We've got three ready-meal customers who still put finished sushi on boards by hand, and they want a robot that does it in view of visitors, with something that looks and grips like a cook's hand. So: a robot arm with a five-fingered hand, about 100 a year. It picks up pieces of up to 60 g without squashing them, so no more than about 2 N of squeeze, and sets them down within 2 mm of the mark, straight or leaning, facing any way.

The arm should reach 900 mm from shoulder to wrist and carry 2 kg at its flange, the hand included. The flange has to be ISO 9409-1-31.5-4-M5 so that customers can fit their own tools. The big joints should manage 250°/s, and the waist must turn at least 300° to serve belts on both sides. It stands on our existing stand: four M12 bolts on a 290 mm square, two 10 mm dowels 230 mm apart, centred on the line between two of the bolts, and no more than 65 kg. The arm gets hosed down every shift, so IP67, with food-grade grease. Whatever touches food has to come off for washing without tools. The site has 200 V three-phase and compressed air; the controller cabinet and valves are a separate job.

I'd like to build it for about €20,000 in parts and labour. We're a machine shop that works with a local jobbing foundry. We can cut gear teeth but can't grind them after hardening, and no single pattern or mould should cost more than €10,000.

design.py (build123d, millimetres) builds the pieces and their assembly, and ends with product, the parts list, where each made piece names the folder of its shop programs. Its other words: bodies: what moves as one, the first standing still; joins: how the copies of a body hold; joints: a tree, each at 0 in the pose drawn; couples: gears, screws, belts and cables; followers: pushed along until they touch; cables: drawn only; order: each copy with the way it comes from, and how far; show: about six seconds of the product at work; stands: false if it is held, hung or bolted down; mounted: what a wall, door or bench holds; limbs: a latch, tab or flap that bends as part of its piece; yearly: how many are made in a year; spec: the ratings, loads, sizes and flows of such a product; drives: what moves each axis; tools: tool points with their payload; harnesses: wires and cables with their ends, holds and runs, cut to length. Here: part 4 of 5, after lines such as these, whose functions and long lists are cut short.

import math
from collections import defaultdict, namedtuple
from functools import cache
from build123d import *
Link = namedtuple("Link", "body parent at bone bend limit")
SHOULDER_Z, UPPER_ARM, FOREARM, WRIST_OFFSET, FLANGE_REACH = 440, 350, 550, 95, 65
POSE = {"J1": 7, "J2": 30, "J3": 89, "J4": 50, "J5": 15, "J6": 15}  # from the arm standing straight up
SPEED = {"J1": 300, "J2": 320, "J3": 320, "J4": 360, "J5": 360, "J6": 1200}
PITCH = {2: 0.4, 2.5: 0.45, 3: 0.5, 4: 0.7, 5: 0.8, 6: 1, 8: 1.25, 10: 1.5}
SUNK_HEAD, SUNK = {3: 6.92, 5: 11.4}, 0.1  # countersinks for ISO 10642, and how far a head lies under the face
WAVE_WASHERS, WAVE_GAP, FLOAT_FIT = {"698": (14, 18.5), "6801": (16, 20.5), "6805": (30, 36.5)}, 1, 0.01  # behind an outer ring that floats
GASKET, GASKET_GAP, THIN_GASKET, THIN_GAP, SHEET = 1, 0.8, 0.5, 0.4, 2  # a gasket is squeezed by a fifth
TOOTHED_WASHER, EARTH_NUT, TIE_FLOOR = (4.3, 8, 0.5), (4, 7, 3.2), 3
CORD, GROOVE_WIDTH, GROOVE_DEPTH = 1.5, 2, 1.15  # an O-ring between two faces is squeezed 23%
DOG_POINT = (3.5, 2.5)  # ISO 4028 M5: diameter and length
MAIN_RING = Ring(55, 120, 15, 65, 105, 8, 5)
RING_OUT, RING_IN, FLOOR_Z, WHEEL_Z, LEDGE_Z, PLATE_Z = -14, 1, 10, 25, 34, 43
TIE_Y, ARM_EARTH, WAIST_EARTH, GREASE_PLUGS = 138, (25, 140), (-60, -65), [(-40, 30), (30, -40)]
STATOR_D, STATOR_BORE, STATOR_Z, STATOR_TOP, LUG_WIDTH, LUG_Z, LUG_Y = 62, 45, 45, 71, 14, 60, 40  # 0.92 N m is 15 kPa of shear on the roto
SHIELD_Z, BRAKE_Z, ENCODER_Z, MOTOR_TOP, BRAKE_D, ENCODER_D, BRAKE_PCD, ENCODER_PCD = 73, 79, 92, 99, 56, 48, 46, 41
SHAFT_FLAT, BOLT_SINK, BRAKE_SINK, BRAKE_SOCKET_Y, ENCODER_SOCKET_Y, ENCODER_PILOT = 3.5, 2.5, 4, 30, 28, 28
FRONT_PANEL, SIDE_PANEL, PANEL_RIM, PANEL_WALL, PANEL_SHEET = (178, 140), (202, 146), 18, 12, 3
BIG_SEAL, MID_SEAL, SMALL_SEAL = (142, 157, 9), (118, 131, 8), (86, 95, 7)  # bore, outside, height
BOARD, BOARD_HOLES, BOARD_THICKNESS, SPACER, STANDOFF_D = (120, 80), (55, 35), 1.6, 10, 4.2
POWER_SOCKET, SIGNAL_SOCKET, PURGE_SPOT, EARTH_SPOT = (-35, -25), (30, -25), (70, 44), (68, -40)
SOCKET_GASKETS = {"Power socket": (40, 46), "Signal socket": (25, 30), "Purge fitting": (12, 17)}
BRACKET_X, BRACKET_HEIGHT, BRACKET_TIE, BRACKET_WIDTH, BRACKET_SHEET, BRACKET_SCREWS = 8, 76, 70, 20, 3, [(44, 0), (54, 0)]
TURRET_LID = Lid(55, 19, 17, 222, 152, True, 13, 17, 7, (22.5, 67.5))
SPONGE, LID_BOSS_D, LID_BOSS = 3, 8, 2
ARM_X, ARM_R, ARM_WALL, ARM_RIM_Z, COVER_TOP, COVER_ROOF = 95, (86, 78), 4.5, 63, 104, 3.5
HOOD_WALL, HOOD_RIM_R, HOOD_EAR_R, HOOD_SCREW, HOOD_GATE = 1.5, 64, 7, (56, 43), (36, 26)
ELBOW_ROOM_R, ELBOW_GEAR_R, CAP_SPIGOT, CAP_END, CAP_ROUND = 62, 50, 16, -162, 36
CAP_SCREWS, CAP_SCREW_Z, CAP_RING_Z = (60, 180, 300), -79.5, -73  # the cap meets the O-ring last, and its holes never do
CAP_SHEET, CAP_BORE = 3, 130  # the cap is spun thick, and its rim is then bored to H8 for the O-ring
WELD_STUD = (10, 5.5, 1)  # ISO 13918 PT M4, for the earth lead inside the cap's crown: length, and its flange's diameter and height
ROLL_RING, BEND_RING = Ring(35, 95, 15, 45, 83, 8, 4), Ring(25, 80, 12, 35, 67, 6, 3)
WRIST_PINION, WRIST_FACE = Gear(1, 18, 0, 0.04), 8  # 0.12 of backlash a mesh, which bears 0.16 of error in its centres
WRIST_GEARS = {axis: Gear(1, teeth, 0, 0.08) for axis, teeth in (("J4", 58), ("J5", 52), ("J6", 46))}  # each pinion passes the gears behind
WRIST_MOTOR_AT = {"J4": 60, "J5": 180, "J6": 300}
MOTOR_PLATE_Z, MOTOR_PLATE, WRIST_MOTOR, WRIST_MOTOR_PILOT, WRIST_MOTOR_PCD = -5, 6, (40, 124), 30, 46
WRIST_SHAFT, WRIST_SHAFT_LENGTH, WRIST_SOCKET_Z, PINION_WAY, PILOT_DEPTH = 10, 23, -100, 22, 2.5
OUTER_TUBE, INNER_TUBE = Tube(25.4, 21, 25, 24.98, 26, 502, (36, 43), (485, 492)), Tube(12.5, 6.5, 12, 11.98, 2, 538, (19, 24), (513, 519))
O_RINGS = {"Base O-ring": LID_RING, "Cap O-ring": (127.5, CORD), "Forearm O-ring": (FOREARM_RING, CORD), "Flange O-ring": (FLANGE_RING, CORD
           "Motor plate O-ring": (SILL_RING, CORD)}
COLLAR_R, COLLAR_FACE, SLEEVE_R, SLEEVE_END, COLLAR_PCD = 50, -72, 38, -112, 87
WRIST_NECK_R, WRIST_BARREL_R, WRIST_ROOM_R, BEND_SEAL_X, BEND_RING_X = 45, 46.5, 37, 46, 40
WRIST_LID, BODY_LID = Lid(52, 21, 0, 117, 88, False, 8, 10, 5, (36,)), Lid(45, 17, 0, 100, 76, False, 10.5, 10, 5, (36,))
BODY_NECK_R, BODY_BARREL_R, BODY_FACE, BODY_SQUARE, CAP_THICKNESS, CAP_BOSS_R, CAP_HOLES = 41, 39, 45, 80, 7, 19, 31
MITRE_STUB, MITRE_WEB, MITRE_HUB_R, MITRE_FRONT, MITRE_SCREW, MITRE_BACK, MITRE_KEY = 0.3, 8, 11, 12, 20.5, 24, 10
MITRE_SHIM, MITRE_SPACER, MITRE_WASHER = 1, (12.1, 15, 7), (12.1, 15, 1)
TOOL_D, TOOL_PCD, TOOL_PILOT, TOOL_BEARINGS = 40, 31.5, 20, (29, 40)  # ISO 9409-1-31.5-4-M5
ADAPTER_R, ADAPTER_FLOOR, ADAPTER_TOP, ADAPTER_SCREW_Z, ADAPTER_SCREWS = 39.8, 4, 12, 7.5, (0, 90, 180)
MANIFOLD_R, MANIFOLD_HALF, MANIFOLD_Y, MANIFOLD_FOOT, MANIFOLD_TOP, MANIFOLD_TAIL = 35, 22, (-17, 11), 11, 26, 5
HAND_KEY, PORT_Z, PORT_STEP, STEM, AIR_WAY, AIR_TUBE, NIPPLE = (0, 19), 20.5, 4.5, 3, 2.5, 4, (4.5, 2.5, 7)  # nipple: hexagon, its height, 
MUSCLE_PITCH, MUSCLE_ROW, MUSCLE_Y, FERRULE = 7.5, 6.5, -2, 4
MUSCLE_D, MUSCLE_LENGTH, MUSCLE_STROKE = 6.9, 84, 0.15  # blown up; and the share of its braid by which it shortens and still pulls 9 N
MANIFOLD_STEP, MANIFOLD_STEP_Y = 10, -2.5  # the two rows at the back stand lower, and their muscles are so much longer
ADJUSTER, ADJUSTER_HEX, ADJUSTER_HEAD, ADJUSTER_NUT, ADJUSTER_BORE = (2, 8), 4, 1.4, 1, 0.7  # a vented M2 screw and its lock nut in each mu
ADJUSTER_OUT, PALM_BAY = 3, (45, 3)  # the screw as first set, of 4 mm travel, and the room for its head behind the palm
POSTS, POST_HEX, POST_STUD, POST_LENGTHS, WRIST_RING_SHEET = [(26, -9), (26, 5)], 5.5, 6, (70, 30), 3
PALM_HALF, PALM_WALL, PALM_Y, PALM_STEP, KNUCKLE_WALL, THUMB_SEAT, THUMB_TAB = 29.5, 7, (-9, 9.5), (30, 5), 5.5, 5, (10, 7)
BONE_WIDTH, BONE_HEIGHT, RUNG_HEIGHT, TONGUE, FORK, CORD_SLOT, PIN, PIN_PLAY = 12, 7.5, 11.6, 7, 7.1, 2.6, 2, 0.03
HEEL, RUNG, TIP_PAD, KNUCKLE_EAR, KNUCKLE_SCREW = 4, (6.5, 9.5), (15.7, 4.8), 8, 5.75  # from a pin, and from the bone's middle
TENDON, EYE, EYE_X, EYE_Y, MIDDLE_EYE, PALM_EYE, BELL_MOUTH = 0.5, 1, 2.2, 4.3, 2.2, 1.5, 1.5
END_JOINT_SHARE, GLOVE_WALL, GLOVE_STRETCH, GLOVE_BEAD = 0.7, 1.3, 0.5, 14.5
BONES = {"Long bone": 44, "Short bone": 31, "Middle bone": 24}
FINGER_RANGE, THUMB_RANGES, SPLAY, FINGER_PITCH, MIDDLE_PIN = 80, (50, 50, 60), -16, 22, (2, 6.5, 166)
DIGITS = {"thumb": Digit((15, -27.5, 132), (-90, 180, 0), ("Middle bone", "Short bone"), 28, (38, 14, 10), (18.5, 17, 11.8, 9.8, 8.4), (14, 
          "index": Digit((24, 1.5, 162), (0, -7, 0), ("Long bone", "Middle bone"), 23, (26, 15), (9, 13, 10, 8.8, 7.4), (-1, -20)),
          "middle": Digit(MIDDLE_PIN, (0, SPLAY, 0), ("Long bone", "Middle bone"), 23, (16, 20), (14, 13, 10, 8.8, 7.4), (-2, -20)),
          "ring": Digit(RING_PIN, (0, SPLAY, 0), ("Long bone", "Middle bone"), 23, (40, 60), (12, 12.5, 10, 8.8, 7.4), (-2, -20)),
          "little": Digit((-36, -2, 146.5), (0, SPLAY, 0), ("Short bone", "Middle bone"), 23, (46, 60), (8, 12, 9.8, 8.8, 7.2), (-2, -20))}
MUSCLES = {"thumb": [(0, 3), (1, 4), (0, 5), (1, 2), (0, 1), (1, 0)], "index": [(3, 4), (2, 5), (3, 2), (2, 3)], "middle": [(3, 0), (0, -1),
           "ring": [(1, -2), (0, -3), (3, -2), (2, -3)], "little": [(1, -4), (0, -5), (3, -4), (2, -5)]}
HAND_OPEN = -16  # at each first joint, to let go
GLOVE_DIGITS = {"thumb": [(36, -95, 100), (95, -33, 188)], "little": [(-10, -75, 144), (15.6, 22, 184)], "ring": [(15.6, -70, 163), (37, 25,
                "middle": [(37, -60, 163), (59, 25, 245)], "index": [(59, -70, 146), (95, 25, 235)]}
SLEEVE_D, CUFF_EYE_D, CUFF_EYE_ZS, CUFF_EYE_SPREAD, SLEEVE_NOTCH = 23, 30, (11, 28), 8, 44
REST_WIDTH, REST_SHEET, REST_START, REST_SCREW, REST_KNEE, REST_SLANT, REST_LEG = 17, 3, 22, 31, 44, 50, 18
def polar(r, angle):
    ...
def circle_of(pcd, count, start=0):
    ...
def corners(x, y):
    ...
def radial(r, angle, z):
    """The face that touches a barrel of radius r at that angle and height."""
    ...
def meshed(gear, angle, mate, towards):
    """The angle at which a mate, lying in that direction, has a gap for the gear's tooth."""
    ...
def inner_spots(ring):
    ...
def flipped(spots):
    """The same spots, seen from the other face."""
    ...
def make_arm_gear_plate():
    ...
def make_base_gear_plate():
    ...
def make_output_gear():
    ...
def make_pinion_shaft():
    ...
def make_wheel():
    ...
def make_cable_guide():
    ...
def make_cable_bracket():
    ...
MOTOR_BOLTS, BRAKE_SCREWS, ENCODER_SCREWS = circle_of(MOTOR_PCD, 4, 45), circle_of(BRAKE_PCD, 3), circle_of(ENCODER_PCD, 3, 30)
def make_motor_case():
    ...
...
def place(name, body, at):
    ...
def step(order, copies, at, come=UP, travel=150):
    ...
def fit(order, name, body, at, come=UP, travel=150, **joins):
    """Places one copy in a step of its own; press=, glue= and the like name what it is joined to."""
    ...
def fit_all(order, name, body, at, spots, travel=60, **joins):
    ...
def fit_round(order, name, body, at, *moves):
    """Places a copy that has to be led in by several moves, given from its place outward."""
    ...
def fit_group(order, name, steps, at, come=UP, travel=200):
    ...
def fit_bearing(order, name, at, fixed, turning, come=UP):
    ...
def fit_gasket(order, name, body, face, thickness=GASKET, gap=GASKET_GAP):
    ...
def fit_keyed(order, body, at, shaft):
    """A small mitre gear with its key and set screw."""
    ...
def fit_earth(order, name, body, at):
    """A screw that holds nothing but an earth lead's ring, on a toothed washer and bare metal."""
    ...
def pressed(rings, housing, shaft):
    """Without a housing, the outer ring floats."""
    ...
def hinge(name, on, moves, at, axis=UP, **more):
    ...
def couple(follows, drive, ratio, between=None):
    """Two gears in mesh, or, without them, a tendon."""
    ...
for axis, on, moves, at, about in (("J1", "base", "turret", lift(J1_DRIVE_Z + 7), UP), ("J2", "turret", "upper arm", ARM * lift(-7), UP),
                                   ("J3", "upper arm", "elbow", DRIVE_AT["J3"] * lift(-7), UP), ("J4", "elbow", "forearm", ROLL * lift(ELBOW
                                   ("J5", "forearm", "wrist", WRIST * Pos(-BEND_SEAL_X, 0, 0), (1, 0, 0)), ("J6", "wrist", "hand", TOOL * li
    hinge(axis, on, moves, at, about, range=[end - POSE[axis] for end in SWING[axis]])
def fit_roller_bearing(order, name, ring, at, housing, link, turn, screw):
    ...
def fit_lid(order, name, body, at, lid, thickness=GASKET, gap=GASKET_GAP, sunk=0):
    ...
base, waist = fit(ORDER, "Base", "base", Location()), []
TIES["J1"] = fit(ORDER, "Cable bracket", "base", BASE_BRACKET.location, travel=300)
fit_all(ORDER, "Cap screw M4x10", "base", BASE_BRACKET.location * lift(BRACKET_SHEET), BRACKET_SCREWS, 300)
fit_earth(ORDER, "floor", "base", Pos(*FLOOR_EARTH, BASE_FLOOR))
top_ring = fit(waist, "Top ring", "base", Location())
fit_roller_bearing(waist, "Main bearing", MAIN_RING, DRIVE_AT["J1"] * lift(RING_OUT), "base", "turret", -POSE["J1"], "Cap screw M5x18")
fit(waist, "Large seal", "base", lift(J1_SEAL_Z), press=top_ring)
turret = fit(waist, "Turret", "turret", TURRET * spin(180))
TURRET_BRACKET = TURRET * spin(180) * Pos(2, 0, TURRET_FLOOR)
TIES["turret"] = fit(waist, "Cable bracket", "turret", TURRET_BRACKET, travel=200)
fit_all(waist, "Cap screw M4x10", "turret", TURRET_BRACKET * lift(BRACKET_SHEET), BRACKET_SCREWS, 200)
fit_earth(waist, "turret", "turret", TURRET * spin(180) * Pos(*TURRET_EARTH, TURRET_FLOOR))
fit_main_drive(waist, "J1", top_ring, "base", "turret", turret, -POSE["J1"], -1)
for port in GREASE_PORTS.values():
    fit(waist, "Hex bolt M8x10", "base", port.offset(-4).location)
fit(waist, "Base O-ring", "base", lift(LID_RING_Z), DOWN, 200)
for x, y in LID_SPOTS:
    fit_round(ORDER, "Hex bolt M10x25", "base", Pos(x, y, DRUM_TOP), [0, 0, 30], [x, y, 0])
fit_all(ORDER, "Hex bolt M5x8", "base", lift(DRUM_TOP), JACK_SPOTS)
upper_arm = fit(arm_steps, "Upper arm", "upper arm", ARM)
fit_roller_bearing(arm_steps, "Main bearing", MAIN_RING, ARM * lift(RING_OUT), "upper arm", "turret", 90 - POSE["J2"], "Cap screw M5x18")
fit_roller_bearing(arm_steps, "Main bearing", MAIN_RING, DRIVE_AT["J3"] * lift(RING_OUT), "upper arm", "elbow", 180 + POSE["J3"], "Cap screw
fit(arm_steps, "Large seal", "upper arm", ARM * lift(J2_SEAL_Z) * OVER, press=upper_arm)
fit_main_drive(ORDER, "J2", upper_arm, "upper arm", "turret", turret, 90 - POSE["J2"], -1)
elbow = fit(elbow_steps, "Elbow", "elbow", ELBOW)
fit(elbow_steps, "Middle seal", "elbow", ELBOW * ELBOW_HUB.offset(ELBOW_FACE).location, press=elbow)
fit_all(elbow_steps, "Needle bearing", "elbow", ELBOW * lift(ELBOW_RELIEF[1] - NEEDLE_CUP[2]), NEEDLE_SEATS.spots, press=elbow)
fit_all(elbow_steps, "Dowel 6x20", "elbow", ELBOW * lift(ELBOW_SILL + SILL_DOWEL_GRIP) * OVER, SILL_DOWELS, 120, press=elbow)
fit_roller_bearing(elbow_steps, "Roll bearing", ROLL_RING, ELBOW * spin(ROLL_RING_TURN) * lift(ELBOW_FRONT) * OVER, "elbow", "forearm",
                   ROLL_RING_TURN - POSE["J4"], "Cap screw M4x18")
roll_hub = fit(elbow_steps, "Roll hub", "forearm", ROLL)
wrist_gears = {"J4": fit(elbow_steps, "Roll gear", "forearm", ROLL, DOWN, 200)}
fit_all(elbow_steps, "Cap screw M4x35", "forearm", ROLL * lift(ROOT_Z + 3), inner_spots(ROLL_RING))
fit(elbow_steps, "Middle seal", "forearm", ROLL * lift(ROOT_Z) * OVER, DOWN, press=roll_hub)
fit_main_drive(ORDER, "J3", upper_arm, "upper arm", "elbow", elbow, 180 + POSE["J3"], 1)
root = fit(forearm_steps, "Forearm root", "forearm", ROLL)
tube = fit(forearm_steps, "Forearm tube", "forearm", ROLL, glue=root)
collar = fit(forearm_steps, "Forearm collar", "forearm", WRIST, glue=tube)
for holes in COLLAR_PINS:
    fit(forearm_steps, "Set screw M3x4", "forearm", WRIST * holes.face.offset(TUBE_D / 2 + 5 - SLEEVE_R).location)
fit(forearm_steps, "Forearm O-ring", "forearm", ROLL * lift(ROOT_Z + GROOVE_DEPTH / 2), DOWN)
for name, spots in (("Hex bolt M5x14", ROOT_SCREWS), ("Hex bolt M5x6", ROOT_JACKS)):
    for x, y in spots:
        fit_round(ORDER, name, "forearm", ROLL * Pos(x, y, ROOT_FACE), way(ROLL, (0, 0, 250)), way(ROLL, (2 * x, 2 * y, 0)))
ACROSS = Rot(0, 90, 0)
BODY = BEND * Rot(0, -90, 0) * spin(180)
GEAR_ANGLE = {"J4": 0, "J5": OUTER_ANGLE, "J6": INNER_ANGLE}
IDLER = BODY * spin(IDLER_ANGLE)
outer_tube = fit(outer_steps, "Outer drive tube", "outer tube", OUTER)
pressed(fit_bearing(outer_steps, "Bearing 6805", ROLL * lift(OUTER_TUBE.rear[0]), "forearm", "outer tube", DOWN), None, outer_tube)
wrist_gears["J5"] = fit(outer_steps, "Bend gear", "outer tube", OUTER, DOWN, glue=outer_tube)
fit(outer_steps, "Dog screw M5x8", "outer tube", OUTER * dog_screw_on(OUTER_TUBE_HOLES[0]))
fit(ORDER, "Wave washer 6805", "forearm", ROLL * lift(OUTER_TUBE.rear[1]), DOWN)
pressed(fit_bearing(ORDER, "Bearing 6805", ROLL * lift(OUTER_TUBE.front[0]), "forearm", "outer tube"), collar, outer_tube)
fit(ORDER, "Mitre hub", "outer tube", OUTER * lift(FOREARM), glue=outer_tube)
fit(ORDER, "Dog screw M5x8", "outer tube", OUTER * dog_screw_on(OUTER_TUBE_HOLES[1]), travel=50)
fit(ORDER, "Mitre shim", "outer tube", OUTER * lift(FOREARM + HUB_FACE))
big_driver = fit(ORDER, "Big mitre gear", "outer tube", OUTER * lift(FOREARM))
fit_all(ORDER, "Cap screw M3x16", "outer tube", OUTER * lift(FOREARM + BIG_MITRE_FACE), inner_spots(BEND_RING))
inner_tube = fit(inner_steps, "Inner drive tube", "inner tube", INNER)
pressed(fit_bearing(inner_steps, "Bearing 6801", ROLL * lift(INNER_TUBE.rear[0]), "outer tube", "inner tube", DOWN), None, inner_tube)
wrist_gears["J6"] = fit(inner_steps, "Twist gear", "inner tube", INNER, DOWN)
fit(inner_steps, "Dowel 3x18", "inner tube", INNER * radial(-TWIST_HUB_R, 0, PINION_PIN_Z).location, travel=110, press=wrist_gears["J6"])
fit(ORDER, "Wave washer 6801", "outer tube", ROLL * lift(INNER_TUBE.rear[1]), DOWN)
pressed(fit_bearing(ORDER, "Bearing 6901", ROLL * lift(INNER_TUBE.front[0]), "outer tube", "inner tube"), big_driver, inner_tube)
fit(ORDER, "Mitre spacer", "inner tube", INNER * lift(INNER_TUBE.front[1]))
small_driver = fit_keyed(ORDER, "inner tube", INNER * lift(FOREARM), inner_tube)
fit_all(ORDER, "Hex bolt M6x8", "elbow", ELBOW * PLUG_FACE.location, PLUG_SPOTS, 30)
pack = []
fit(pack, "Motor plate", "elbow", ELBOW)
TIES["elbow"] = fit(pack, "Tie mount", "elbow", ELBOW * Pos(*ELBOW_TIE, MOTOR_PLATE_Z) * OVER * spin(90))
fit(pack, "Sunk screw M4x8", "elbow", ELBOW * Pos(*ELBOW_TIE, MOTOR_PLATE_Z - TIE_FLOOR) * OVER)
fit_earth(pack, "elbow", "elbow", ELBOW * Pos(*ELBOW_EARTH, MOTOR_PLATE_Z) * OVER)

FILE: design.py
# 0.32 N m through 64:1 (J4), 58:1 (J5) and 18:1 (J6); the amplifiers limit each to what its gearhead and drive tube bear.
for axis, name, drive, rated, peak in (("J4", "Roll", "J4", 12, 20), ("J5", "Bend", "outer tube", 8, 14), ("J6", "Twist", "inner tube", 2, 4)):
    angle = WRIST_MOTOR_AT[axis]
    at = ELBOW * spin(angle) * Pos(WRIST_CENTRES[axis], 0, MOTOR_PLATE_Z)
    turning = ELBOW * Pos(*polar(WRIST_CENTRES[axis], angle)) * spin(meshed(WRIST_GEARS[axis], POSE["J4"] + GEAR_ANGLE[axis], WRIST_PINION, angle))
    step(pack, motor := [place(f"{name} motor", "elbow", at), place(f"{name} motor shaft", f"{axis} motor", turning * lift(MOTOR_PLATE_Z))], at, DOWN)
    fit_all(pack, "Cap screw M3x10", "elbow", at * lift(-5) * OVER, WRIST_MOTOR_BOLTS, 140)
    pinion = fit(pack, "Wrist pinion" if axis == "J6" else f"{name} pinion", f"{axis} motor", turning)
    fit(pack, "Dowel 3x14", f"{axis} motor", turning * radial(-7, 0, PINION_PIN_Z).location, travel=18, press=pinion)
    hinge(f"{axis} motor", "elbow", f"{axis} motor", at)
    couple(f"{axis} motor", drive, -WRIST_GEARS[axis].teeth / WRIST_PINION.teeth, [pinion, wrist_gears[axis]])
    DRIVES.append({"joint": axis, "by": motor, "rated": rated, "peak": peak, "speed": SPEED[axis], "brake": True,
                   **{"J4": {}, "J5": {"with": "J4"}, "J6": {"with": "J5"}}[axis]})
    MOTORS[axis] = (at, motor[0])
fit(pack, "Motor plate O-ring", "elbow", ELBOW * lift(ELBOW_SILL - GROOVE_DEPTH / 2))
fit_group(ORDER, "wrist motors", pack, ELBOW, DOWN)
fit_all(ORDER, "Cap screw M4x18", "elbow", ELBOW * lift(MOTOR_PLATE_Z) * OVER, ELBOW_HOLES[1].spots, 160)

# ---------------------------------------------------------------- Wrist
wrist_steps, idler_steps, flange_steps = [], [], []
housing = fit(wrist_steps, "Wrist housing", "forearm", WRIST)
BEND_AXIS = WRIST * ACROSS
fit_roller_bearing(wrist_steps, "Bend bearing", BEND_RING, BEND_AXIS * lift(-BEND_FACE), "forearm", "wrist", POSE["J5"], "Cap screw M3x14")
fit(wrist_steps, "Small seal", "forearm", WRIST * BARREL.offset(BEND_SEAL_X).location, press=housing)
wrist_body = fit(wrist_steps, "Wrist body", "wrist", BODY)
DRIVEN, THROUGH_LID = BEND_AXIS * spin(POSE["J5"]), (way(WRIST, (32, 0, 0)), way(WRIST * lid_face(WRIST_LID).location, (0, 0, 90)))
fit_round(wrist_steps, "Mitre shim", "wrist", DRIVEN * lift(HUB_FACE), *THROUGH_LID)
big_driven = fit_round(wrist_steps, "Big mitre gear", "wrist", DRIVEN, *THROUGH_LID)
fit_all(wrist_steps, "Cap screw M3x30", "wrist", DRIVEN * lift(BIG_MITRE_FACE), inner_spots(BEND_RING), 130)
idler = fit(idler_steps, "Idler shaft", "idler", IDLER)
pressed(fit_bearing(idler_steps, "Bearing 6901", BODY * lift(IDLER_SEAT), "wrist", "idler"), wrist_body, idler)
fit(idler_steps, "Mitre washer", "idler", IDLER * lift(IDLER_JOURNAL[1]))
idler_out = fit_keyed(idler_steps, "idler", IDLER, idler)
fit_group(wrist_steps, "idler", idler_steps, BODY)
pressed(fit_bearing(wrist_steps, "Bearing 6901", BODY * lift(IDLER_JOURNAL[0]), "wrist", "idler", DOWN), big_driven, idler)
fit(wrist_steps, "Mitre spacer", "idler", IDLER * lift(IDLER_JOURNAL[0]) * OVER)
idler_in = fit_keyed(wrist_steps, "idler", IDLER * lift(-WRIST_OFFSET) * OVER, idler)
flange_cap = fit(flange_steps, "Flange cap", "wrist", BEND)
# The flange is pressed into the front bearing while a tube through the cap backs its inner ring; the rear bearing follows, pressed by both rings.
front_bearing = fit_bearing(flange_steps, "Bearing 6902", BEND * lift(TOOL_BEARINGS[1]), "wrist", "hand")
fit(flange_steps, "Flange seal", "wrist", BEND * lift(CAP_FACE - 4.5), press=flange_cap)
tool_flange = fit(flange_steps, "Tool flange", "hand", TOOL)
rear_bearing = fit_bearing(flange_steps, "Bearing 6902", BEND * lift(TOOL_BEARINGS[0]), "wrist", "hand", DOWN)
for rings in (front_bearing, rear_bearing):
    pressed(rings, flange_cap, tool_flange)
fit(flange_steps, "E-clip", "hand", TOOL * lift(CLIP_GROOVE[2] - 1.3), (-1, 0, 0))
fit(flange_steps, "Mitre washer", "hand", TOOL * lift(MITRE_BACK), DOWN)
tool_gear = fit_keyed(flange_steps, "hand", TOOL * OVER, tool_flange)
fit(wrist_steps, "Flange O-ring", "wrist", BEND * lift(BODY_FACE - GROOVE_DEPTH / 2))
fit_group(wrist_steps, "tool flange", flange_steps, BEND)
fit_all(wrist_steps, "Cap screw M3x10", "wrist", BEND * lift(CAP_FACE - 2.5), corners(CAP_HOLES, CAP_HOLES))
fit(wrist_steps, "Forearm O-ring", "forearm", WRIST * lift(COLLAR_FACE + GROOVE_DEPTH / 2), DOWN)
fit_group(ORDER, "wrist", wrist_steps, WRIST)
for x, y in COLLAR_SCREWS:
    fit_round(ORDER, "Cap screw M3x12", "forearm", WRIST * Pos(x, y, COLLAR_FACE - 6) * OVER, way(ROLL, (0, 0, -80)), way(ROLL, (3 * x, 3 * y, 0)))
fit_lid(ORDER, "Wrist", "forearm", WRIST, WRIST_LID)
fit_lid(ORDER, "Wrist body", "wrist", BODY, BODY_LID)
fit_all(ORDER, "Hex bolt M3x6", "wrist", BODY * LUG_THREAD.face.location, LUG_THREAD.spots, 15)
hinge("outer tube", "forearm", "outer tube", WRIST * lift(HUB_BACK - 3))
hinge("idler", "wrist", "idler", BODY * lift(BODY_PAD))
hinge("inner tube", "outer tube", "inner tube", WRIST * lift(-BEND_RING_X - 4))
couple("outer tube", "J5", -1, [big_driver, big_driven])
couple("idler", "J6", 1, [idler_out, tool_gear])
couple("inner tube", "idler", 1, [small_driver, idler_in])

# ---------------------------------------------------------------- Covers, once the harness is in
FRONT, SIDE = (face.location * lift(PANEL_SHEET) for face in (FRONT_FACE, SIDE_FACE))
BOARD_AT = FRONT * lift(-SPACER) * Rot(0, 180, 0)
front_steps, side_steps = [], []
front_cover = fit(front_steps, "Front cover", "base", FRONT * lift(-PANEL_SHEET))
fit_all(front_steps, "Standoff", "base", FRONT * OVER, corners(*BOARD_HOLES), press=front_cover)  # clinched into the sheet
fit(front_steps, "Encoder board", "base", BOARD_AT)
fit_all(front_steps, "Cap screw M3x6", "base", BOARD_AT * lift(BOARD_THICKNESS), corners(*BOARD_HOLES))
fit(side_steps, "Connector plate", "base", SIDE * lift(-PANEL_SHEET))
for name, spot in (("Power socket", POWER_SOCKET), ("Signal socket", SIGNAL_SOCKET), ("Purge fitting", PURGE_SPOT)):
    fit_gasket(side_steps, name, "base", SIDE * Pos(*spot))
    fit(side_steps, name, "base", SIDE * Pos(*spot, GASKET_GAP))
    fit(side_steps, f"{name} nut", "base", SIDE * Pos(*spot, -PANEL_SHEET) * OVER)
fit(side_steps, "Sealing washer", "base", SIDE * Pos(*EARTH_SPOT))
earth_bolt = fit(side_steps, "Earth bolt", "base", SIDE * Pos(*EARTH_SPOT, 1))
fit(side_steps, "Toothed washer", "base", stud := SIDE * Pos(*EARTH_SPOT, -PANEL_SHEET) * OVER)
for z in (0, EARTH_NUT[2]):  # the first nut locks the bolt to the plate, the second holds the ring
    fit(side_steps, "Earth bolt nut", "base", at := stud * lift(TOOTHED_WASHER[2] + z))
EARTHS["base"] = (earth_bolt, at)
for name, steps, at, size in (("Side", side_steps, SIDE, SIDE_PANEL), ("Front", front_steps, FRONT, FRONT_PANEL)):
    fit_gasket(ORDER, name, "base", at * lift(-LID_BOSS - PANEL_SHEET), SPONGE, LID_BOSS)
    fit_group(ORDER, f"{name.lower()} panel", steps, at)
    fit_all(ORDER, "Hex bolt M4x10", "base", at, panel_spots(size))
fit_lid(ORDER, "Turret", "turret", TURRET * spin(180), TURRET_LID, SPONGE, LID_BOSS, sunk=LID_BOSS)
for axis in ("J2", "J3"):
    fit(ORDER, "Coil hood", "upper arm", DRIVE_AT[axis])
    fit_all(ORDER, "Cap screw M4x10", "upper arm", DRIVE_AT[axis] * lift(PLATE_Z + HOOD_WALL), HOOD_SCREWS)
cover_steps, cap_steps = [], []
fit_gasket(ORDER, "Arm", "upper arm", ARM * lift(ARM_RIM_Z))
fit(cover_steps, "Arm cover", "upper arm", ARM)
fit_earth(cover_steps, "cover", "upper arm", ARM * COVER_EARTH_HOLES[1].face.location * Pos(*COVER_EARTH_HOLES[1].spots[0]))
fit_group(ORDER, "arm cover", cover_steps, ARM)
fit_all(ORDER, "Hex bolt M4x50", "upper arm", ARM * lift(COVER_TOP - 0.5), ARM_SCREWS, 80)
SLEEVE_MOUNTS = [*(("upper arm", ARM * holes.face.location) for holes in SLEEVE_THREADS), ("elbow", ELBOW * ELBOW_TIE_THREAD.face.location)]
for k, (body, at) in enumerate(SLEEVE_MOUNTS, 1):
    TIES[k] = fit(ORDER, "Tie mount", body, at, travel=20)
    fit(ORDER, "Sunk screw M4x8", body, at * lift(TIE_FLOOR), travel=20)
fit(ORDER, "Cap O-ring", "elbow", ELBOW * lift(CAP_RING_Z), DOWN)
cap = fit(cap_steps, "Elbow cap", "elbow", ELBOW)
cap_stud = fit(cap_steps, "Earth stud", "elbow", stud := ELBOW * lift(CAP_END + CAP_SHEET + WELD_STUD[2]), weld=cap)
fit(cap_steps, "Toothed washer", "elbow", stud)
fit(cap_steps, "Earth bolt nut", "elbow", at := stud * lift(TOOTHED_WASHER[2]))
EARTHS["cap"] = (cap_stud, at)
fit_group(ORDER, "elbow cap", cap_steps, ELBOW, DOWN)
for holes in ELBOW_CAP_HOLES:
    fit(ORDER, "Cap sealing washer", "elbow", ELBOW * holes.face.location, travel=15)
    fit(ORDER, "Hex bolt M3x6", "elbow", ELBOW * holes.face.offset(1).location, travel=15)

# ---------------------------------------------------------------- Hand
fit_all(ORDER, "Dowel 5x10", "hand", HAND * lift(-6.5), ADAPTER_DOWEL, press=tool_flange)
adapter = fit(ORDER, "Hand adapter", "hand", HAND)
fit_all(ORDER, "Sunk screw M5x12", "hand", HAND * lift(ADAPTER_FLOOR - SUNK), ADAPTER_BOLTS)
fit(ORDER, "Dowel 4x12", "hand", HAND * Pos(*HAND_KEY), press=adapter)
TIES["hand"] = fit(ORDER, "Sleeve rest", "hand", HAND * lift(-REST_SHEET), (0, -1, 0), 40)
fit_all(ORDER, "Sunk screw M3x8", "hand", HAND * lift(ADAPTER_FLOOR - SUNK), REST_SCREWS)
hand_steps, muscle_steps, LINKS = [], [], defaultdict(list)
fit(hand_steps, "Palm frame", "hand", HAND)
for at in KNUCKLES.values():
    fit(hand_steps, "Knuckle bone", "hand", HAND * at, travel=30)
    fit_all(hand_steps, "Cap screw M2x8", "hand", HAND * at * lift(-RUNG[0]), KNUCKLE_SPOTS, 30)
for name in ("middle", "ring", "index", "little", "thumb"):
    joints, limits = ("knuckle", "middle joint", "end joint"), (FINGER_RANGE, FINGER_RANGE, END_JOINT_SHARE * FINGER_RANGE)
    if name == "thumb":
        joints, limits = ("root", "knuckle", "end joint"), THUMB_RANGES
    parent, pin_face = "hand", radial(-BONE_WIDTH / 2, 0 if DIGITS[name].pin[0] > 0 else 180, 0)
    for joint, bone, at, bend, limit in zip(joints, (*DIGITS[name].bones, "Tip bone"), bone_places(name), BENDS[name], limits):
        body, at = f"{name} {joint}", HAND * at
        bone = fit(hand_steps, bone, body, at, travel=12)
        fit(hand_steps, "Dowel 2x12", body, at * pin_face.location, travel=14, press=bone)
        hinge(body, parent, body, at, (1, 0, 0), range=[-bend, limit - bend])
        LINKS[name].append(Link(body, parent, at, bone, bend, limit))
        parent = body
fit_all(hand_steps, "Short post", "hand", HAND * lift(PALM_Z) * OVER, flipped(POST_SPOTS))
wrist_ring = fit(hand_steps, "Wrist ring", "hand", HAND * lift(WRIST_RING_Z), DOWN)
fit_all(hand_steps, "Long post", "hand", HAND * lift(WRIST_RING_Z) * OVER, flipped(POST_SPOTS))
fit(muscle_steps, "Air manifold", "hand", HAND)
nipples = dict(zip(PORTS, fit_all(muscle_steps, "Nipple", "hand", HAND * PORT_FACE.location, PORTS.values())))

def over_joint(link, x, y):
    """A tendon's way from the eye before a joint to the eye after it; at the back it lies on the nose, in the middle on the pin."""
    crest = [(link.body, link.at * Rot(-share * link.bend, 0, 0), (x, min(y, NOSE + TENDON), 0)) for share in (0.75, 0.25) if y > 0]
    return [*((link.parent, link.at * Rot(-link.bend, 0, 0), (x, y, -z)) for z in RUNG[::-1]), *crest, *((link.body, link.at, (x, y, z)) for z in RUNG)]


def paid_out(side, bend):
    """Millimetres of tendon that a joint takes as it bends from straight: round the nose at the back, less than none on the palm's side."""
    along, across = polar(1, bend / 2)
    return (NOSE + TENDON / 2) * math.radians(bend) if side > 0 else 2 * (RUNG[0] * (along - 1) - EYE_Y * across)


def tendon(*stations):
    TENDONS.append({"d": TENDON, "finish": "white plastic", "through": [[body, point(at, *p), way(at, UP)] for body, at, p in stations]})


# Eleven pairs of muscles, a flexor and an extensor: two pairs a finger, three for the thumb. Each polyethylene tendon is knotted behind its last eye.
# A finger's end joint is bent by a crossed cord from the first bone, and stretched by the middle joint's extensor, which runs on to the tip.
# A screw in the muscle's end sets its length after knotting, 0.4 mm a turn, and has 3 mm in hand for settling and creep; a nut locks it.
# With the 1.7 mm that they take over the knuckle's pin, a middle joint's extensor needs 11.2 mm and its flexor 10.3, of a long muscle's 12.9.
# No other tendon needs more than 8.6, of a short muscle's 11.4.
for name, links in LINKS.items():
    lane, knuckle, slots = LANES[name], HAND * KNUCKLES[name], iter(MUSCLES[name])
    wall = RUNG[1] + (KNUCKLE_WALL if name in FINGERS else THUMB_SEAT)
    if name in FINGERS:
        couple(links[2].body, links[1].body, END_JOINT_SHARE)
        tendon(*over_joint(links[1], -lane, EYE_Y), *over_joint(links[2], -lane, -EYE_Y))
    for k, link in enumerate(links[:len(MUSCLES[name]) // 2]):
        for side, role in ((1, "extensor"), (-1, "flexor")):
            pulled = links[k:] if name in FINGERS and k and side > 0 else [link]
            ratio = round(sum(paid_out(side, each.limit) for each in pulled) / link.limit, 3)
            travel = sorted(round(ratio * angle, 3) for angle in (-link.bend, link.limit - link.bend))
            muscle, slot, steps = f"{link.body} {role}", next(slots), []
            drop = row_drop(slot[0])
            kind, here = "Long muscle" if drop else "Muscle", HAND * Pos(*MUSCLE_SPOTS[slot], MANIFOLD_TOP)
            step(steps, unit := [place(kind, "hand", here * lift(-drop)), place(f"{kind} end", muscle, here * lift(-drop - travel[1]))], here, UP, 20)
            fit(steps, "Tendon nut", muscle, end := here * lift(MUSCLE_LENGTH - travel[1]), travel=20)
            fit(steps, "Tendon screw", muscle, head := end * lift(ADJUSTER_NUT + ADJUSTER_OUT), travel=20)
            fit_group(muscle_steps, muscle, steps, here, UP, 20)
            JOINTS.append({"name": muscle, "type": "slide", "on": "hand", "moves": muscle, "at": point(here, 0, 0, muscle_nose(MUSCLE_LENGTH) - 5),
                           "axis": way(here, UP), "range": travel})
            couple(muscle, link.body, ratio)
            lanes = [(side * (k - 0.5) * TENDON, (PIN + TENDON) / 2)] * k + [(lane, side * EYE_Y)] * len(pulled)
            tendon((muscle, head, (0, 0, ADJUSTER_HEAD)), *(("hand", here, (0, 0, PALM_Z + z - MANIFOLD_TOP)) for z in (PALM_BAY[1], PALM_WALL)),
                   ("hand", knuckle, (*lanes[0], -wall)), *(station for each, spot in zip(links, lanes) for station in over_joint(each, *spot)))
        # In the pinch a flexor is 5% short and pulls 21 N, 19 after its eyes, on a 5.5 to 6.2 mm arm: 1.2 N at each fingertip and 1.5 at the thumb's.
        # At the end of its stroke it still pulls 9 N. The arm's 2 kg count the hand; the fingers are for food of up to 60 g.
        DRIVES.append({"joint": link.body, "by": unit, "rated": 0.1, "peak": 0.11, "speed": 180})
fit_group(hand_steps, "muscles", muscle_steps, HAND, DOWN)
fit_all(hand_steps, "Cap screw M3x10", "hand", HAND * lift(ADAPTER_FLOOR + POST_SINK) * OVER, flipped(POST_SPOTS))
glove = fit(hand_steps, "Glove", "hand", HAND * GLOVE, travel=200, press=wrist_ring)  # rolled on from the fingertips
fit_group(ORDER, "hand", hand_steps, HAND)
for holes in RIM_HOLES:
    fit(ORDER, "Sunk screw M3x10", "hand", HAND * holes.face.offset(-SUNK).location, travel=14)
fit(ORDER, "Cuff", "hand", HAND, travel=280, press=adapter)

LIMBS = [{"name": f"{name} skin", "of": glove, "box": box, "at": point(HAND * KNUCKLES[name], 0, 0, 0),
          "axis": way(HAND * KNUCKLES[name], (1, 0, 0)), "range": [-LINKS[name][0].bend, LINKS[name][0].limit - LINKS[name][0].bend]}
         for name, box in GLOVE_DIGITS.items()]
FOLLOWERS = [{"joint": f"{name} skin", "between": [f"{name} skin", links[0].bone], "pushed": True} for name, links in LINKS.items()]


# ================================================================ Wiring
# The cabinet, which is left out, feeds two sockets on the connector plate.
#   200 V three-phase, one servo amplifier a motor, 2.6 A (main) and 0.9 A (wrist): power socket, harness "Arm", each stator's plug.
#   24 V from the cabinet's brake outputs, 0.3 A each: power socket, a pair of wires to each brake.
#   5 V 0.9 A and one RS-485 pair a motor: signal socket, harness "Signal", encoder board, a screened cable to each encoder.
#   4.5 V from three cells on the encoder board keeps the encoders counting while the cabinet is off.
#   Each screen's drain wire goes through the board to the signal socket, and is earthed in the cabinet.
#   Earth: a wire each from the power socket to the connector plate, the base, the waist's gear plate, the turret, the upper arm and its cover,
#   and the elbow and its cap. The leads of cover and cap are long enough to be screwed on before these are shut.
#   The cabinet's breaker and its amplifiers' overcurrent trips guard the motor leads; its 24 V outputs are fused.
#   Stop buttons, gate switch and enabling switch open the cabinet's contactors: the motors lose power and the brakes close.
#   The gate's lock holds without power; the controller opens it only once the upper arm is upright, where one brake can hold the shoulder.
#   Air, 0.2 MPa: a valve bank beside the stand, harness "Air", one tube to each muscle, loose in a woven sleeve.
TAGS = {name: name.replace(" motor ", "") for name in MOTORS}
ENCODER_PLUGS = {"J2": ("J1A", "J1B"), "J3": ("J2A", "J2B", "J3A", "J3B"), "J4": ("J4", "J5", "J6")}
TRUNK_NETS = ["VIN", "VIN", "GND", "GND", *(f"{tag}_{line}" for tag in TAGS.values() for line in "PN"), *["SCREEN"] * 4]
PLUGS = {"power": "JST VH 3", "brake": "JST PH 2", "encoder": "JST GH 7"}
FREE_LENGTHS = {"inlet": 60, "base_earth": 140, "floor_earth": 100, "base": 90, "board_J2": 135, "board_J3": 135, "board_J4": 145, "signal": 240,
                "waist_earth": 215, "waist": 90, "turret": 345, "turret_earth": 105, "shoulder": 600, "arm": 38, "arm_earth": 40, "cover_earth": 200, "arm_top": 38,
                "elbow": 620, "wrist_motors": 51, "elbow_earth": 65, "cap_earth": 260, "sleeve_1": 1150, "sleeve_2": 123, "sleeve_3": 545, "wrist": 845, "hand": 55}  # by where each run ends
for tag in TAGS.values():
    lengths = {"J1A": (200, 180, 175), "J1B": (200, 180, 175), "J4": (80, 75, 57), "J5": (80, 80, 59), "J6": (70, 85, 57)}.get(tag, (60, 75, 80))
    FREE_LENGTHS.update({f"{tag}_{use}": length for use, length in zip(PLUGS, lengths)})


def encoder_nets(tag):
    return ["+5V", "GND", "VBAT", "GND", f"{tag}_P", f"{tag}_N", "SCREEN", "SCREEN"]


def plug(copy, kind, at, spot, out, row=(1, 0, 0)):
    return {"on": copy, "by": kind, "at": point(at, *spot), "out": way(at, out), "row": way(at, row), "keyed": "label"}


def solder_cups(copy, spot, rings):
    """The back of a panel socket; rings: the diameter and the number of each circle of contacts."""
    at, cups = SIDE * Pos(*spot, GASKET_GAP - 12), [cup for d, count in rings for cup in circle_of(d, count)]
    return {"on": copy, "by": "solder", "at": point(at, 0, 0, 0), "out": way(at, DOWN), "pins": {str(k): point(at, *cup, 0) for k, cup in enumerate(cups, 1)}}


def earth_ring(name, out):
    screw, at = EARTHS[name]
    return {"on": screw, "by": "ring M4", "at": point(at, 0, 0, 0), "out": way(at, out), "row": way(at, UP)}


def hold(at, spot, along, **by):
    return {**by, "at": point(at, *spot), "along": way(at, along)}


def run(start, end, *points):
    return [start, FREE_LENGTHS.get(end, 0), *points, end]


def arm_harness():
    ends = {"power": solder_cups("Power socket-1", POWER_SOCKET, ((8, 5), (16, 11), (24, 17), (31, 22))),
            **{f"{name}_earth": earth_ring(name, out) for name, out in (("base", (0, -1, 0)), ("floor", (-0.5, -1, 0)), ("waist", (1, 0.3, 0)),
                                                                       ("turret", (-1, 0.5, 0)), ("arm", (0, 1, 0)), ("elbow", (0.55, 0.85, 0)),
                                                                       ("cover", (-1, 0, 0)), ("cap", (1, 0, 0)))},
            **{f"board_{ref}": {"board": "Encoder board-1", "ref": ref} for ref in ENCODER_PLUGS}}
    holds = {"base": hold(BASE_BRACKET.location, (-58, 0, 22), (1, 0, 0)), "inlet": hold(SIDE, (POWER_SOCKET[0], POWER_SOCKET[1], -70), UP),
             "waist": hold(BASE_BRACKET.location, (0, 0, BRACKET_TIE), UP, tie=TIES["J1"]),
             "turret": hold(TURRET_BRACKET, (0, 0, BRACKET_TIE), UP, tie=TIES["turret"]),
             "shoulder": hold(DRIVE_AT["J2"], (0, TIE_Y, PLATE_Z + 14.5), (0, 1, 0), tie=TIES["J2"]),
             "arm": hold(ARM, (0, UPPER_ARM / 2, PLATE_Z + 14), (0, 1, 0)),
             "arm_top": hold(DRIVE_AT["J3"], (0, TIE_Y, PLATE_Z + 12), (0, 1, 0), tie=TIES["J3"]),
             "elbow": hold(ELBOW, (*ELBOW_TIE, MOTOR_PLATE_Z - 12), (1, 0, 0), tie=TIES["elbow"]),
             "wrist_motors": hold(ELBOW, (6, 2, -48), UP)}
    # The wires lie loose, and twist along J1 from the bracket on the base's floor to the one on the turret's.
    # At J2 and J3 they are sleeved, and wind a turn round the axis in a hood, so that the joint bends them like a clock spring.
    coil = [(0, 62, 62), *((*polar(44, 45 - 45 * k), 62 + 4.5 * k) for k in range(8)), (22, 26, 92), (16, 2, 74), (0, 0, 35), (0, 0, -10)]
    runs = [run("power", "inlet"), run("inlet", "base_earth"), run("inlet", "floor_earth"), run("inlet", "base"),
            *(run("base", f"board_{ref}") for ref in ENCODER_PLUGS),
            run("base", "waist"), run("waist", "waist_earth"), run("waist", "turret"), run("turret", "turret_earth"),
            {"via": run("turret", "shoulder", *(point(ARM, *spot) for spot in [(0, 0, -50), *coil[::-1]])), "cover": "sleeve"},
            run("shoulder", "arm"), run("arm", "arm_earth"), run("arm", "cover_earth", *(point(ARM, x, UPPER_ARM / 2, z) for x, z in ((-50, 55), (-50, 85)))), run("arm", "arm_top"),
            {"via": run("arm_top", "elbow", *(point(DRIVE_AT["J3"], *spot) for spot in coil)), "cover": "sleeve"},
            run("elbow", "wrist_motors"), run("wrist_motors", "elbow_earth"),
            run("wrist_motors", "cap_earth", point(ELBOW, 0, 0, -120), *(point(ELBOW, *polar(36, angle), -145) for angle in (180, 120, 60)))]
    leads, cables = [("PE", f"{name}_earth.1", "AWG20 green-yellow PTFE flex", 0) for name in EARTHS], []
    for name, (at, *units) in MOTORS.items():
        tag, main = TAGS[name], len(units) > 1
        for k, (use, kind) in enumerate(PLUGS.items()):
            if main:
                y, z = ((LUG_Y, (LUG_Z + STATOR_TOP) / 2), (BRAKE_SOCKET_Y, BRAKE_Z + 5), (ENCODER_SOCKET_Y, ENCODER_Z + 3))[k]
                ends[f"{tag}_{use}"] = plug(units[k], kind, at, (0, y, z), (0, 1, 0))
            else:
                angle, _, height = WRIST_SOCKETS[use]
                ends[f"{tag}_{use}"] = plug(units[0], kind, at * spin(angle), ((WRIST_MOTOR[0] + height) / 2, 0, WRIST_SOCKET_Z), UP, (0, 1, 0))
            runs.append(run("waist" if tag.startswith("J1") else "arm" if main else "wrist_motors", f"{tag}_{use}"))
        leads += [(f"{tag}_{phase}", f"{tag}_power.{k}", f"AWG22 {colour} PTFE flex 600 V", 2.6 if main else 0.9)
                  for k, (phase, colour) in enumerate(zip("UVW", ("red", "white", "black")), 1)]
        leads += [(f"{tag}_BK{pole}", f"{tag}_brake.{k}", f"AWG26 {colour} PTFE flex 600 V", 0.3) for k, (pole, colour) in enumerate(zip("PM", ("yellow", "blue")), 1)]
        ref, tags = next(item for item in ENCODER_PLUGS.items() if tag in item[1])
        cores = zip(nets := encoder_nets(tag), ("red", "black", "orange", "brown", "green", "violet", "screen"), (0.1, 0.1, 0.01, 0.01, 0.02, 0.02, 0))
        cables.append({"kind": "3x2x0.08 screened robot cable", "d": 3.2, "from": f"board_{ref}", "to": f"{tag}_encoder",
                       "cores": [[net, str(len(nets) * tags.index(tag) + k), str(k), colour, amps] for k, (net, colour, amps) in enumerate(cores, 1)]})
    return {"name": "Arm", "after": "@side panel", "ends": ends, "holds": holds, "runs": runs, "cables": cables,
            "wires": [[net, f"power.{k}", *rest] for k, (net, *rest) in enumerate(leads, 1)]}


def signal_harness():
    """Three screened cables of twisted pairs, each with three encoders' data; two of them also bring the 5 V."""
    colours, cables = ("screen", "white", "brown", "green", "yellow", "grey", "pink", "red", "blue"), []
    for k, supply in enumerate(((1, 3), (2, 4), ())):
        pins = [23 + k, *range(5 + 6 * k, 11 + 6 * k), *supply]
        cables.append({"kind": "4x2x0.14 screened cable", "d": 5, "from": "signal", "to": "board",
                       "cores": [[TRUNK_NETS[pin - 1], str(pin), str(pin), colour, 0.5 if pin in supply else 0.02] for pin, colour in zip(pins, colours)]})
    return {"name": "Signal", "after": "@side panel", "runs": [run("board", "signal", [60, -50, 115])], "cables": cables,
            "ends": {"board": {"board": "Encoder board-1", "ref": "J1"}, "signal": solder_cups("Signal socket-1", SIGNAL_SOCKET, ((5, 4), (11, 8), (17, 14)))}}


def air_harness():
    """The silver sleeve: tied to the upper arm's back, to the elbow and to the hand. At the table's height its loop hangs 25 mm or more above the fingertips."""
    at = HAND * PORT_FACE.offset(NIPPLE[2]).location
    bow = [[130, 20, 680], [120, 20, 770], [85, -30, 850], [55, -110, 880], [50, -180, 850]]
    loop = [[40, -300, 765], [10, -350, 715], [-15, -380, 646], [-25, -410, 510], [-25, -450, 370], [-35, -520, 275], [-40, -610, 245], [-15, -680, 265]]
    slack = [[140, 450, 110], [140, 310, 20], [135, 180, 130], [130, 125, 340]]  # for the waist's turn
    ways = [run("valves", "sleeve_1", *slack), run("sleeve_1", "sleeve_2"), run("sleeve_2", "sleeve_3", *bow), run("sleeve_3", "wrist", *loop)]
    return {"name": "Air",
            "ends": {"valves": {"by": "open", "at": [140, 480, 290], "out": DOWN},
                     "hand": {"on": nipples[1, 0], "by": "fitting", "at": point(at, 0, PORT_Z - 1.5 * PORT_STEP, 0), "out": way(at, UP),
                              "pins": {str(k): point(at, *port, 0) for k, port in enumerate(PORTS.values(), 1)}}},
            "holds": {**{f"sleeve_{k}": hold(mount, (0, 0, 7.5 + SLEEVE_D / 2), (0, 1, 0), tie=TIES[k]) for k, (_, mount) in enumerate(SLEEVE_MOUNTS, 1)},
                      "wrist": hold(HAND * SLEEVE_AT, (0, 0, 0), UP, tie=TIES["hand"])},
            "runs": [*({"via": via, "cover": "grey braid"} for via in ways), run("wrist", "hand")],
            "cables": [{"kind": "PU hose", "d": AIR_TUBE, "from": "valves", "to": "hand"} for _ in PORTS]}


HARNESSES = [arm_harness(), signal_harness(), air_harness()]

# ================================================================ Pieces
CAST, ALU, STAINLESS, GEAR_STEEL, TOUGH_STEEL = "aluminium A356", "aluminium 6061-T6", "stainless steel 304", "case-hardening steel 16MnCr5", "alloy steel 42CrMo4"
WHITE, FLESH, BLACK_RUBBER = "#ece8e2 paint", "#d9a482 rubber", "black rubber"
PIECES = {}


def made(material, finish, *names):
    for name in names:
        PIECES[name] = {"folder": name.lower().replace(" ", "_"), "material": material, "finish": finish}


def bought(title, finish, material, grams, **more):
    """grams: the mass of each piece of the unit, by name."""
    for name, mass in grams.items():
        PIECES[name] = {"bought": title, "finish": finish, "material": material, "grams": mass, **more}


def thread(male, d, z0, z1, spot=(0, 0)):
    return [{"male": male, "d": d, "pitch": PITCH.get(d, 1.5), "from": [*spot, z0], "to": [*spot, z1]}]


made(CAST, WHITE, "Base", "Turret", "Upper arm", "Arm cover", "Elbow", "Wrist housing", "Wrist body")
made(ALU, WHITE, "Top ring", "Forearm root", "Forearm tube", "Forearm collar")
made("aluminium 5052-H32", WHITE, "Elbow cap", "Front cover", "Connector plate")
made(ALU, "aluminium", "Arm gear plate", "Base gear plate", "Motor plate", "Motor shield", "Roll hub", "Mitre hub", "Hand adapter", "Air manifold")
made("aluminium 5052-H32", "aluminium", "Wrist ring")
made(ALU, "#1c1c1e anodised", "Motor case", "Flange cap")
made(GEAR_STEEL, "steel", "Output gear", "Pinion shaft", "Motor shaft", "Seal sleeve")
made(TOUGH_STEEL, "steel", "Wheel", "Roll pinion", "Bend pinion", "Wrist pinion", "Roll gear", "Bend gear", "Twist gear", "Big mitre gear", "Small mitre gear")
made(STAINLESS, "#9c9698 brushed steel", "Turret cover", "Wrist cover", "Wrist body cover")
made(STAINLESS, "stainless steel", "Cable bracket", "Outer drive tube", "Inner drive tube", "Idler shaft", "Tool flange", "Sleeve rest")
made("stainless steel 430", "stainless steel", "Mitre shim", "Mitre spacer", "Mitre washer")
made("rubber NBR", BLACK_RUBBER, "Wrist gasket", "Wrist body gasket", "Base plate gasket", "Arm plate gasket")
made("foam", BLACK_RUBBER, "Front gasket", "Side gasket", "Turret gasket")  # closed-cell EPDM sponge
made("silicone", "light grey rubber", "Arm gasket")
made("acetal (POM)", "white plastic", "Cable guide")
made("HDPE", "white plastic", "Coil hood")
made("FR4", "green", "Encoder board")
made("PC", "#dfe6ea plastic", "Palm frame", "Knuckle bone", "Tip bone", *BONES)
made("silicone", FLESH, "Glove")
made("fabric", "black fabric", "Cuff")

for name, ring, grams in (("Main", MAIN_RING, (520, 480)), ("Roll", ROLL_RING, (320, 300)), ("Bend", BEND_RING, (210, 180))):
    bought(f"crossed roller bearing {ring.bore}x{ring.outside}x{ring.width} with mounting holes, food-grade grease", "steel", "steel",
           dict(zip((f"{name} bearing outer", f"{name} bearing inner"), grams)))
bought("frameless servo motor 62x26, 200 V 400 W, 0.92 N m at 4000 rpm, 2.6 A", "copper", "steel", {"Stator": 260, "Rotor": 165})
bought("spring-applied brake 56x13, 24 V 7 W, 1.5 N m", "blackened steel", "steel", {"Brake": 180, "Brake disc": 18})
PIECES["Brake"]["threads"] = [hole for spot in ENCODER_SCREWS for hole in thread(False, 2.5, ENCODER_Z, ENCODER_Z - 6, spot)]
bought("absolute multi-turn encoder kit 48x7, 17 bit, 5 V, battery-backed", "#c0281e plastic", "PBT-GF30", {"Encoder": 18, "Encoder disc": 4})
for name, ratio in (("Roll", 20), ("Bend", 20), ("Twist", 7)):
    bought(f"AC servo gear motor 40 mm, 200 V 100 W, {ratio}:1, 5 arc min, with food-grade grease, shaft seal, 24 V brake and absolute encoder ({name.lower()} axis)",
           "dark grey paint", "steel", {f"{name} motor": 720, f"{name} motor shaft": 30})
for name, size, grams in (("Large", BIG_SEAL, 45), ("Middle", MID_SEAL, 27), ("Small", SMALL_SEAL, 14)):
    bought(f"V-ring lip seal {size[0]}x{size[1]}x{size[2]}", BLACK_RUBBER, "rubber FKM", {f"{name} seal": grams})
bought("shaft seal 40x47x4", BLACK_RUBBER, "rubber FKM", {"Guide seal": 4})
bought("shaft seal 18x28x4", BLACK_RUBBER, "rubber FKM", {"Flange seal": 3})
bought("shaft seal 12x16x3", BLACK_RUBBER, "rubber FKM", {"Motor seal": 0.5})
bought("drawn cup needle bearing HK0808, food-grade grease", "steel", "steel", {"Needle bearing": 2.7})
bought("drawn cup needle bearing BK1010, closed end, food-grade grease", "steel", "steel", {"Closed needle bearing": 4.3})
for size, (hole, outside) in WAVE_WASHERS.items():
    bought(f"wave spring washer {hole}x{outside}, 1.6 free, {WAVE_GAP} fitted", "blackened steel", "spring steel", {f"Wave washer {size}": round(outside / 60, 1)})
for name, (hole, outside) in SOCKET_GASKETS.items():
    bought(f"flat sealing ring {hole}x{outside}x{GASKET}", BLACK_RUBBER, "rubber NBR", {f"{name} gasket": hole / 80})
bought("toothed lock washer DIN 6797 A 4.3", "stainless steel", STAINLESS, {"Toothed washer": 0.1})
bought("bonded sealing washer M3, 3.1x6x1", "stainless steel", STAINLESS, {"Cap sealing washer": 0.15})
bought("bonded sealing washer M4, 4.1x7x1", "stainless steel", STAINLESS, {"Sealing washer": 0.2})
bought("dog-point set screw ISO 4028 M5x8, 45H", "blackened steel", "steel", {"Dog screw M5x8": 0.8}, threads=thread(True, 5, 0, DOG_POINT[1] - 8))
bought("blind self-clinching standoff M3x10", "stainless steel", "steel", {"Standoff": 0.7}, threads=thread(False, 3, SPACER, SPACER - 6.5))
bought("weld stud ISO 13918 PT M4x10, AlMg3", "aluminium", "aluminium 5052-H32", {"Earth stud": 0.4}, threads=thread(True, 4, 0, WELD_STUD[0]))
bought("parallel key DIN 6885 A 3x3x7", "steel", "steel", {"Key": 0.5})
bought("parallel key DIN 6885 A 3x3x10", "steel", "steel", {"Mitre key": 0.7})
bought("screw-on cable tie mount, countersunk for M4", "white plastic", "PA6", {"Tie mount": 1})
for name, title, d, grams in (("Power socket", "M40 panel socket, 55 pins, 250 V 7 A, IP67", 40, 120), ("Signal socket", "M23 panel socket, 26 pins, IP67", 25, 50),
                              ("Purge fitting", "bulkhead push-in fitting for 6 mm air tube, with check valve", 12, 25)):
    bought(title, "nickel", "brass", {name: grams}, threads=thread(True, d, 0, -12))
    bought(f"lock nut M{d}x1.5", "nickel", "brass", {f"{name} nut": d // 2 - 3}, threads=thread(False, d, 0, 4))
for name, length, grams in (("Muscle", MUSCLE_LENGTH, 0.8), ("Long muscle", MUSCLE_LENGTH + MANIFOLD_STEP, 0.9)):
    bought(f"McKibben air muscle actuator, 4 mm x {length - 2 * FERRULE} of braid, 28 N at 0.2 MPa, 20% free stroke, M3 stem with gasket, end tapped M2",
           "#e8e0c8 plastic", "rubber", {name: grams, f"{name} end": 0.2})
    PIECES[name]["threads"] = thread(True, 3, 0, -STEM)
    PIECES[f"{name} end"].update(material=ALU, threads=thread(False, ADJUSTER[0], length, length - ADJUSTER[1]))
bought("vented hexagon screw M2x8, 0.7 bore", "stainless steel", STAINLESS, {"Tendon screw": 0.25}, threads=thread(True, ADJUSTER[0], 0, -ADJUSTER[1]))
bought("barb fitting M3 with gasket, for 4 x 2.5 air tube", "nickel", "brass", {"Nipple": 0.5}, threads=thread(True, 3, 0, -STEM))
for name, length in zip(("Long post", "Short post"), POST_LENGTHS):
    bought(f"hexagon spacer M3x{length}, male-female", "aluminium", ALU, {name: round(0.07 * length, 1)},
           threads=thread(True, 3, 0, -POST_STUD) + thread(False, 3, length, length - POST_STUD - 2))
PIECES.update({"E-clip": {"bought": "DIN6799 12"}, "Earth bolt": {"bought": "ISO4017 M4x16"}, "Earth bolt nut": {"bought": "ISO4032 M4"},
               "Tendon nut": {"bought": "ISO4035 M2"}})
for name, (hole, cord) in O_RINGS.items():
    PIECES[name] = {"bought": f"ORING {hole}x{cord}"}
# Cap screws are blackened class 12.9, but stainless in the sizes that water reaches. Every thread in the arm gets locking compound,
# which also seals those that pass through a wall, and is not listed as a join; none goes near the hand's polycarbonate
OUTSIDE_SCREWS = ("M2x8", "M3x10", "M3x12", "M4x6")

for name in PLACES:
    kind, _, size = name.rpartition(" ")
    if kind == "Cap screw" and size not in OUTSIDE_SCREWS:
        PIECES[name] = {"bought": f"ISO4762 {size} 12.9", "finish": "blackened steel"}
    elif standard := {"Cap screw": "ISO4762", "Hex bolt": "ISO4017", "Set screw": "ISO4026", "Sunk screw": "ISO10642", "Dowel": "ISO2338"}.get(kind):
        PIECES[name] = {"bought": f"{standard} {size}", "finish": "stainless steel"}
    elif kind.startswith("Bearing"):  # ordered with food-grade grease, like all the others
        PIECES[name] = {"bought": kind.upper()}


def arm_at(*angles):
    return dict(zip(POSE, angles))


def hand_open(share):
    return {links[0].body: HAND_OPEN * share for links in LINKS.values()}


SHOW = [{"move": arm_at(-10, -18, 6, -15, 10, 15), "seconds": 0.8},
        {"move": arm_at(-35, 0, 0, 0, 0, 30), "seconds": 0.9},
        {"move": hand_open(0.7), "seconds": 0.5},
        {"move": {**arm_at(-8, -52, 45, -52, -45, -10), **hand_open(1)}, "seconds": 1.4},
        {"move": arm_at(0, -14, 6, 0, 0, 0), "seconds": 1.2},
        {"move": {**arm_at(0, 0, 0, 0, 0, 0), **hand_open(0.7)}, "seconds": 0.6},
        {"move": hand_open(0), "seconds": 0.6}]


def copies(name, piece):
    return [at * piece for at in PLACES[name]]


if __name__ == "__main__":
    assembly = Compound(children=[
        *copies("Base", make_base()),  # Base
        *copies("Turret", make_turret()),  # Turret
        *copies("Upper arm", make_upper_arm()),  # Upper arm
        *copies("Arm cover", make_arm_cover()),  # Arm cover
        *copies("Elbow", make_elbow()),  # Elbow
        *copies("Wrist housing", make_wrist_housing()),  # Wrist housing
        *copies("Wrist body", make_wrist_body()),  # Wrist body
        *copies("Top ring", make_top_ring()),  # Top ring
        *copies("Forearm root", make_forearm_root()),  # Forearm root
        *copies("Forearm tube", make_forearm_tube()),  # Forearm tube
        *copies("Forearm collar", make_forearm_collar()),  # Forearm collar
        *copies("Elbow cap", make_elbow_cap()),  # Elbow cap
        *copies("Front cover", make_front_cover()),  # Front cover
        *copies("Connector plate", make_connector_plate()),  # Connector plate
        *copies("Arm gear plate", make_arm_gear_plate()),  # Arm gear plate
        *copies("Base gear plate", make_base_gear_plate()),  # Base gear plate
        *copies("Motor plate", make_motor_plate()),  # Motor plate
        *copies("Motor shield", make_motor_shield()),  # Motor shield
        *copies("Roll hub", make_roll_hub()),  # Roll hub
        *copies("Mitre hub", make_mitre_hub()),  # Mitre hub
        *copies("Hand adapter", make_hand_adapter()),  # Hand adapter
        *copies("Motor case", make_motor_case()),  # Motor case
        *copies("Flange cap", make_flange_cap()),  # Flange cap
        *copies("Output gear", make_output_gear()),  # Output gear
        *copies("Pinion shaft", make_pinion_shaft()),  # Pinion shaft
        *copies("Motor shaft", make_motor_shaft()),  # Motor shaft
        *copies("Wheel", make_wheel()),  # Wheel
        *copies("Seal sleeve", make_seal_sleeve()),  # Seal sleeve
        *copies("Roll pinion", make_wrist_pinion("J4")),  # Roll pinion
        *copies("Bend pinion", make_wrist_pinion("J5")),  # Bend pinion
        *copies("Wrist pinion", make_wrist_pinion("J6")),  # Wrist pinion
        *copies("Roll gear", make_wrist_gear("J4")),  # Roll gear
        *copies("Bend gear", make_wrist_gear("J5")),  # Bend gear
        *copies("Twist gear", make_wrist_gear("J6")),  # Twist gear
        *copies("Big mitre gear", make_big_mitre_gear()),  # Big mitre gear
        *copies("Small mitre gear", make_small_mitre_gear()),  # Small mitre gear
        *copies("Turret cover", make_lid(TURRET_LID)),  # Turret cover
        *copies("Wrist cover", make_lid(WRIST_LID)),  # Wrist cover
        *copies("Wrist body cover", make_lid(BODY_LID)),  # Wrist body cover
        *copies("Cable bracket", make_cable_bracket()),  # Cable bracket
        *copies("Outer drive tube", make_drive_tube(OUTER_TUBE, OUTER_TUBE_HOLES)),  # Outer drive tube
        *copies("Inner drive tube", make_drive_tube(INNER_TUBE, INNER_TUBE_HOLES, TUBE_KEY_SEAT)),  # Inner drive tube
        *copies("Idler shaft", make_idler_shaft()),  # Idler shaft
        *copies("Mitre shim", make_mitre_shim()),  # Mitre shim
        *copies("Mitre spacer", make_mitre_spacer(MITRE_SPACER)),  # Mitre spacer
        *copies("Mitre washer", make_mitre_spacer(MITRE_WASHER)),  # Mitre washer
        *copies("Tool flange", make_tool_flange()),  # Tool flange
        *copies("Front gasket", make_panel_gasket(FRONT_PANEL)),  # Front gasket
        *copies("Side gasket", make_panel_gasket(SIDE_PANEL)),  # Side gasket
        *copies("Turret gasket", make_lid_gasket(TURRET_LID, SPONGE, LID_BOSS_D)),  # Turret gasket
        *copies("Wrist gasket", make_lid_gasket(WRIST_LID)),  # Wrist gasket
        *copies("Wrist body gasket", make_lid_gasket(BODY_LID)),  # Wrist body gasket
        *copies("Arm gasket", make_arm_gasket()),  # Arm gasket
        *copies("Base plate gasket", make_base_plate_gasket()),  # Base plate gasket
        *copies("Arm plate gasket", make_arm_plate_gasket()),  # Arm plate gasket
        *copies("Cable guide", make_cable_guide()),  # Cable guide
        *copies("Coil hood", make_coil_hood()),  # Coil hood
        *copies("Encoder board", make_encoder_board()),  # Encoder board
        *copies("Air manifold", make_air_manifold()),  # Air manifold
        *copies("Palm frame", make_palm_frame()),  # Palm frame
        *copies("Wrist ring", make_wrist_ring()),  # Wrist ring
        *copies("Knuckle bone", make_bone("Knuckle bone")),  # Knuckle bone
        *copies("Long bone", make_bone("Long bone")),  # Long bone
        *copies("Short bone", make_bone("Short bone")),  # Short bone
        *copies("Middle bone", make_bone("Middle bone")),  # Middle bone
        *copies("Tip bone", make_bone("Tip bone")),  # Tip bone
        *copies("Sleeve rest", make_sleeve_rest()),  # Sleeve rest
        *copies("Glove", make_glove()),  # Glove
        *copies("Cuff", make_cuff()),  # Cuff
        *copies("Base O-ring", make_o_ring(*O_RINGS["Base O-ring"])),  # Base O-ring
        *copies("Bearing 6000 inner", make_bearing_ring("6000", outer=False)),  # Bearing 6000 inner
        *copies("Bearing 6000 outer", make_bearing_ring("6000", outer=True)),  # Bearing 6000 outer
        *copies("Bearing 6901 inner", make_bearing_ring("6901", outer=False)),  # Bearing 6901 inner
        *copies("Bearing 6901 outer", make_bearing_ring("6901", outer=True)),  # Bearing 6901 outer
        *copies("Bearing 6801 inner", make_bearing_ring("6801", outer=False)),  # Bearing 6801 inner
        *copies("Bearing 6801 outer", make_bearing_ring("6801", outer=True)),  # Bearing 6801 outer
        *copies("Bearing 6805 inner", make_bearing_ring("6805", outer=False)),  # Bearing 6805 inner
        *copies("Bearing 6805 outer", make_bearing_ring("6805", outer=True)),  # Bearing 6805 outer
        *copies("Bearing 6902 inner", make_bearing_ring("6902", outer=False)),  # Bearing 6902 inner
        *copies("Bearing 6902 outer", make_bearing_ring("6902", outer=True)),  # Bearing 6902 outer
        *copies("Bearing 698 inner", make_bearing_ring("698", outer=False)),  # Bearing 698 inner
        *copies("Bearing 698 outer", make_bearing_ring("698", outer=True)),  # Bearing 698 outer
        *copies("Bend bearing inner", make_roller_ring(BEND_RING, outer=False)),  # Bend bearing inner
        *copies("Bend bearing outer", make_roller_ring(BEND_RING, outer=True)),  # Bend bearing outer
        *copies("Bend motor", make_wrist_motor()),  # Bend motor
        *copies("Bend motor shaft", make_wrist_motor_shaft()),  # Bend motor shaft
        *copies("Brake", make_brake()),  # Brake
        *copies("Brake disc", make_brake_disc()),  # Brake disc
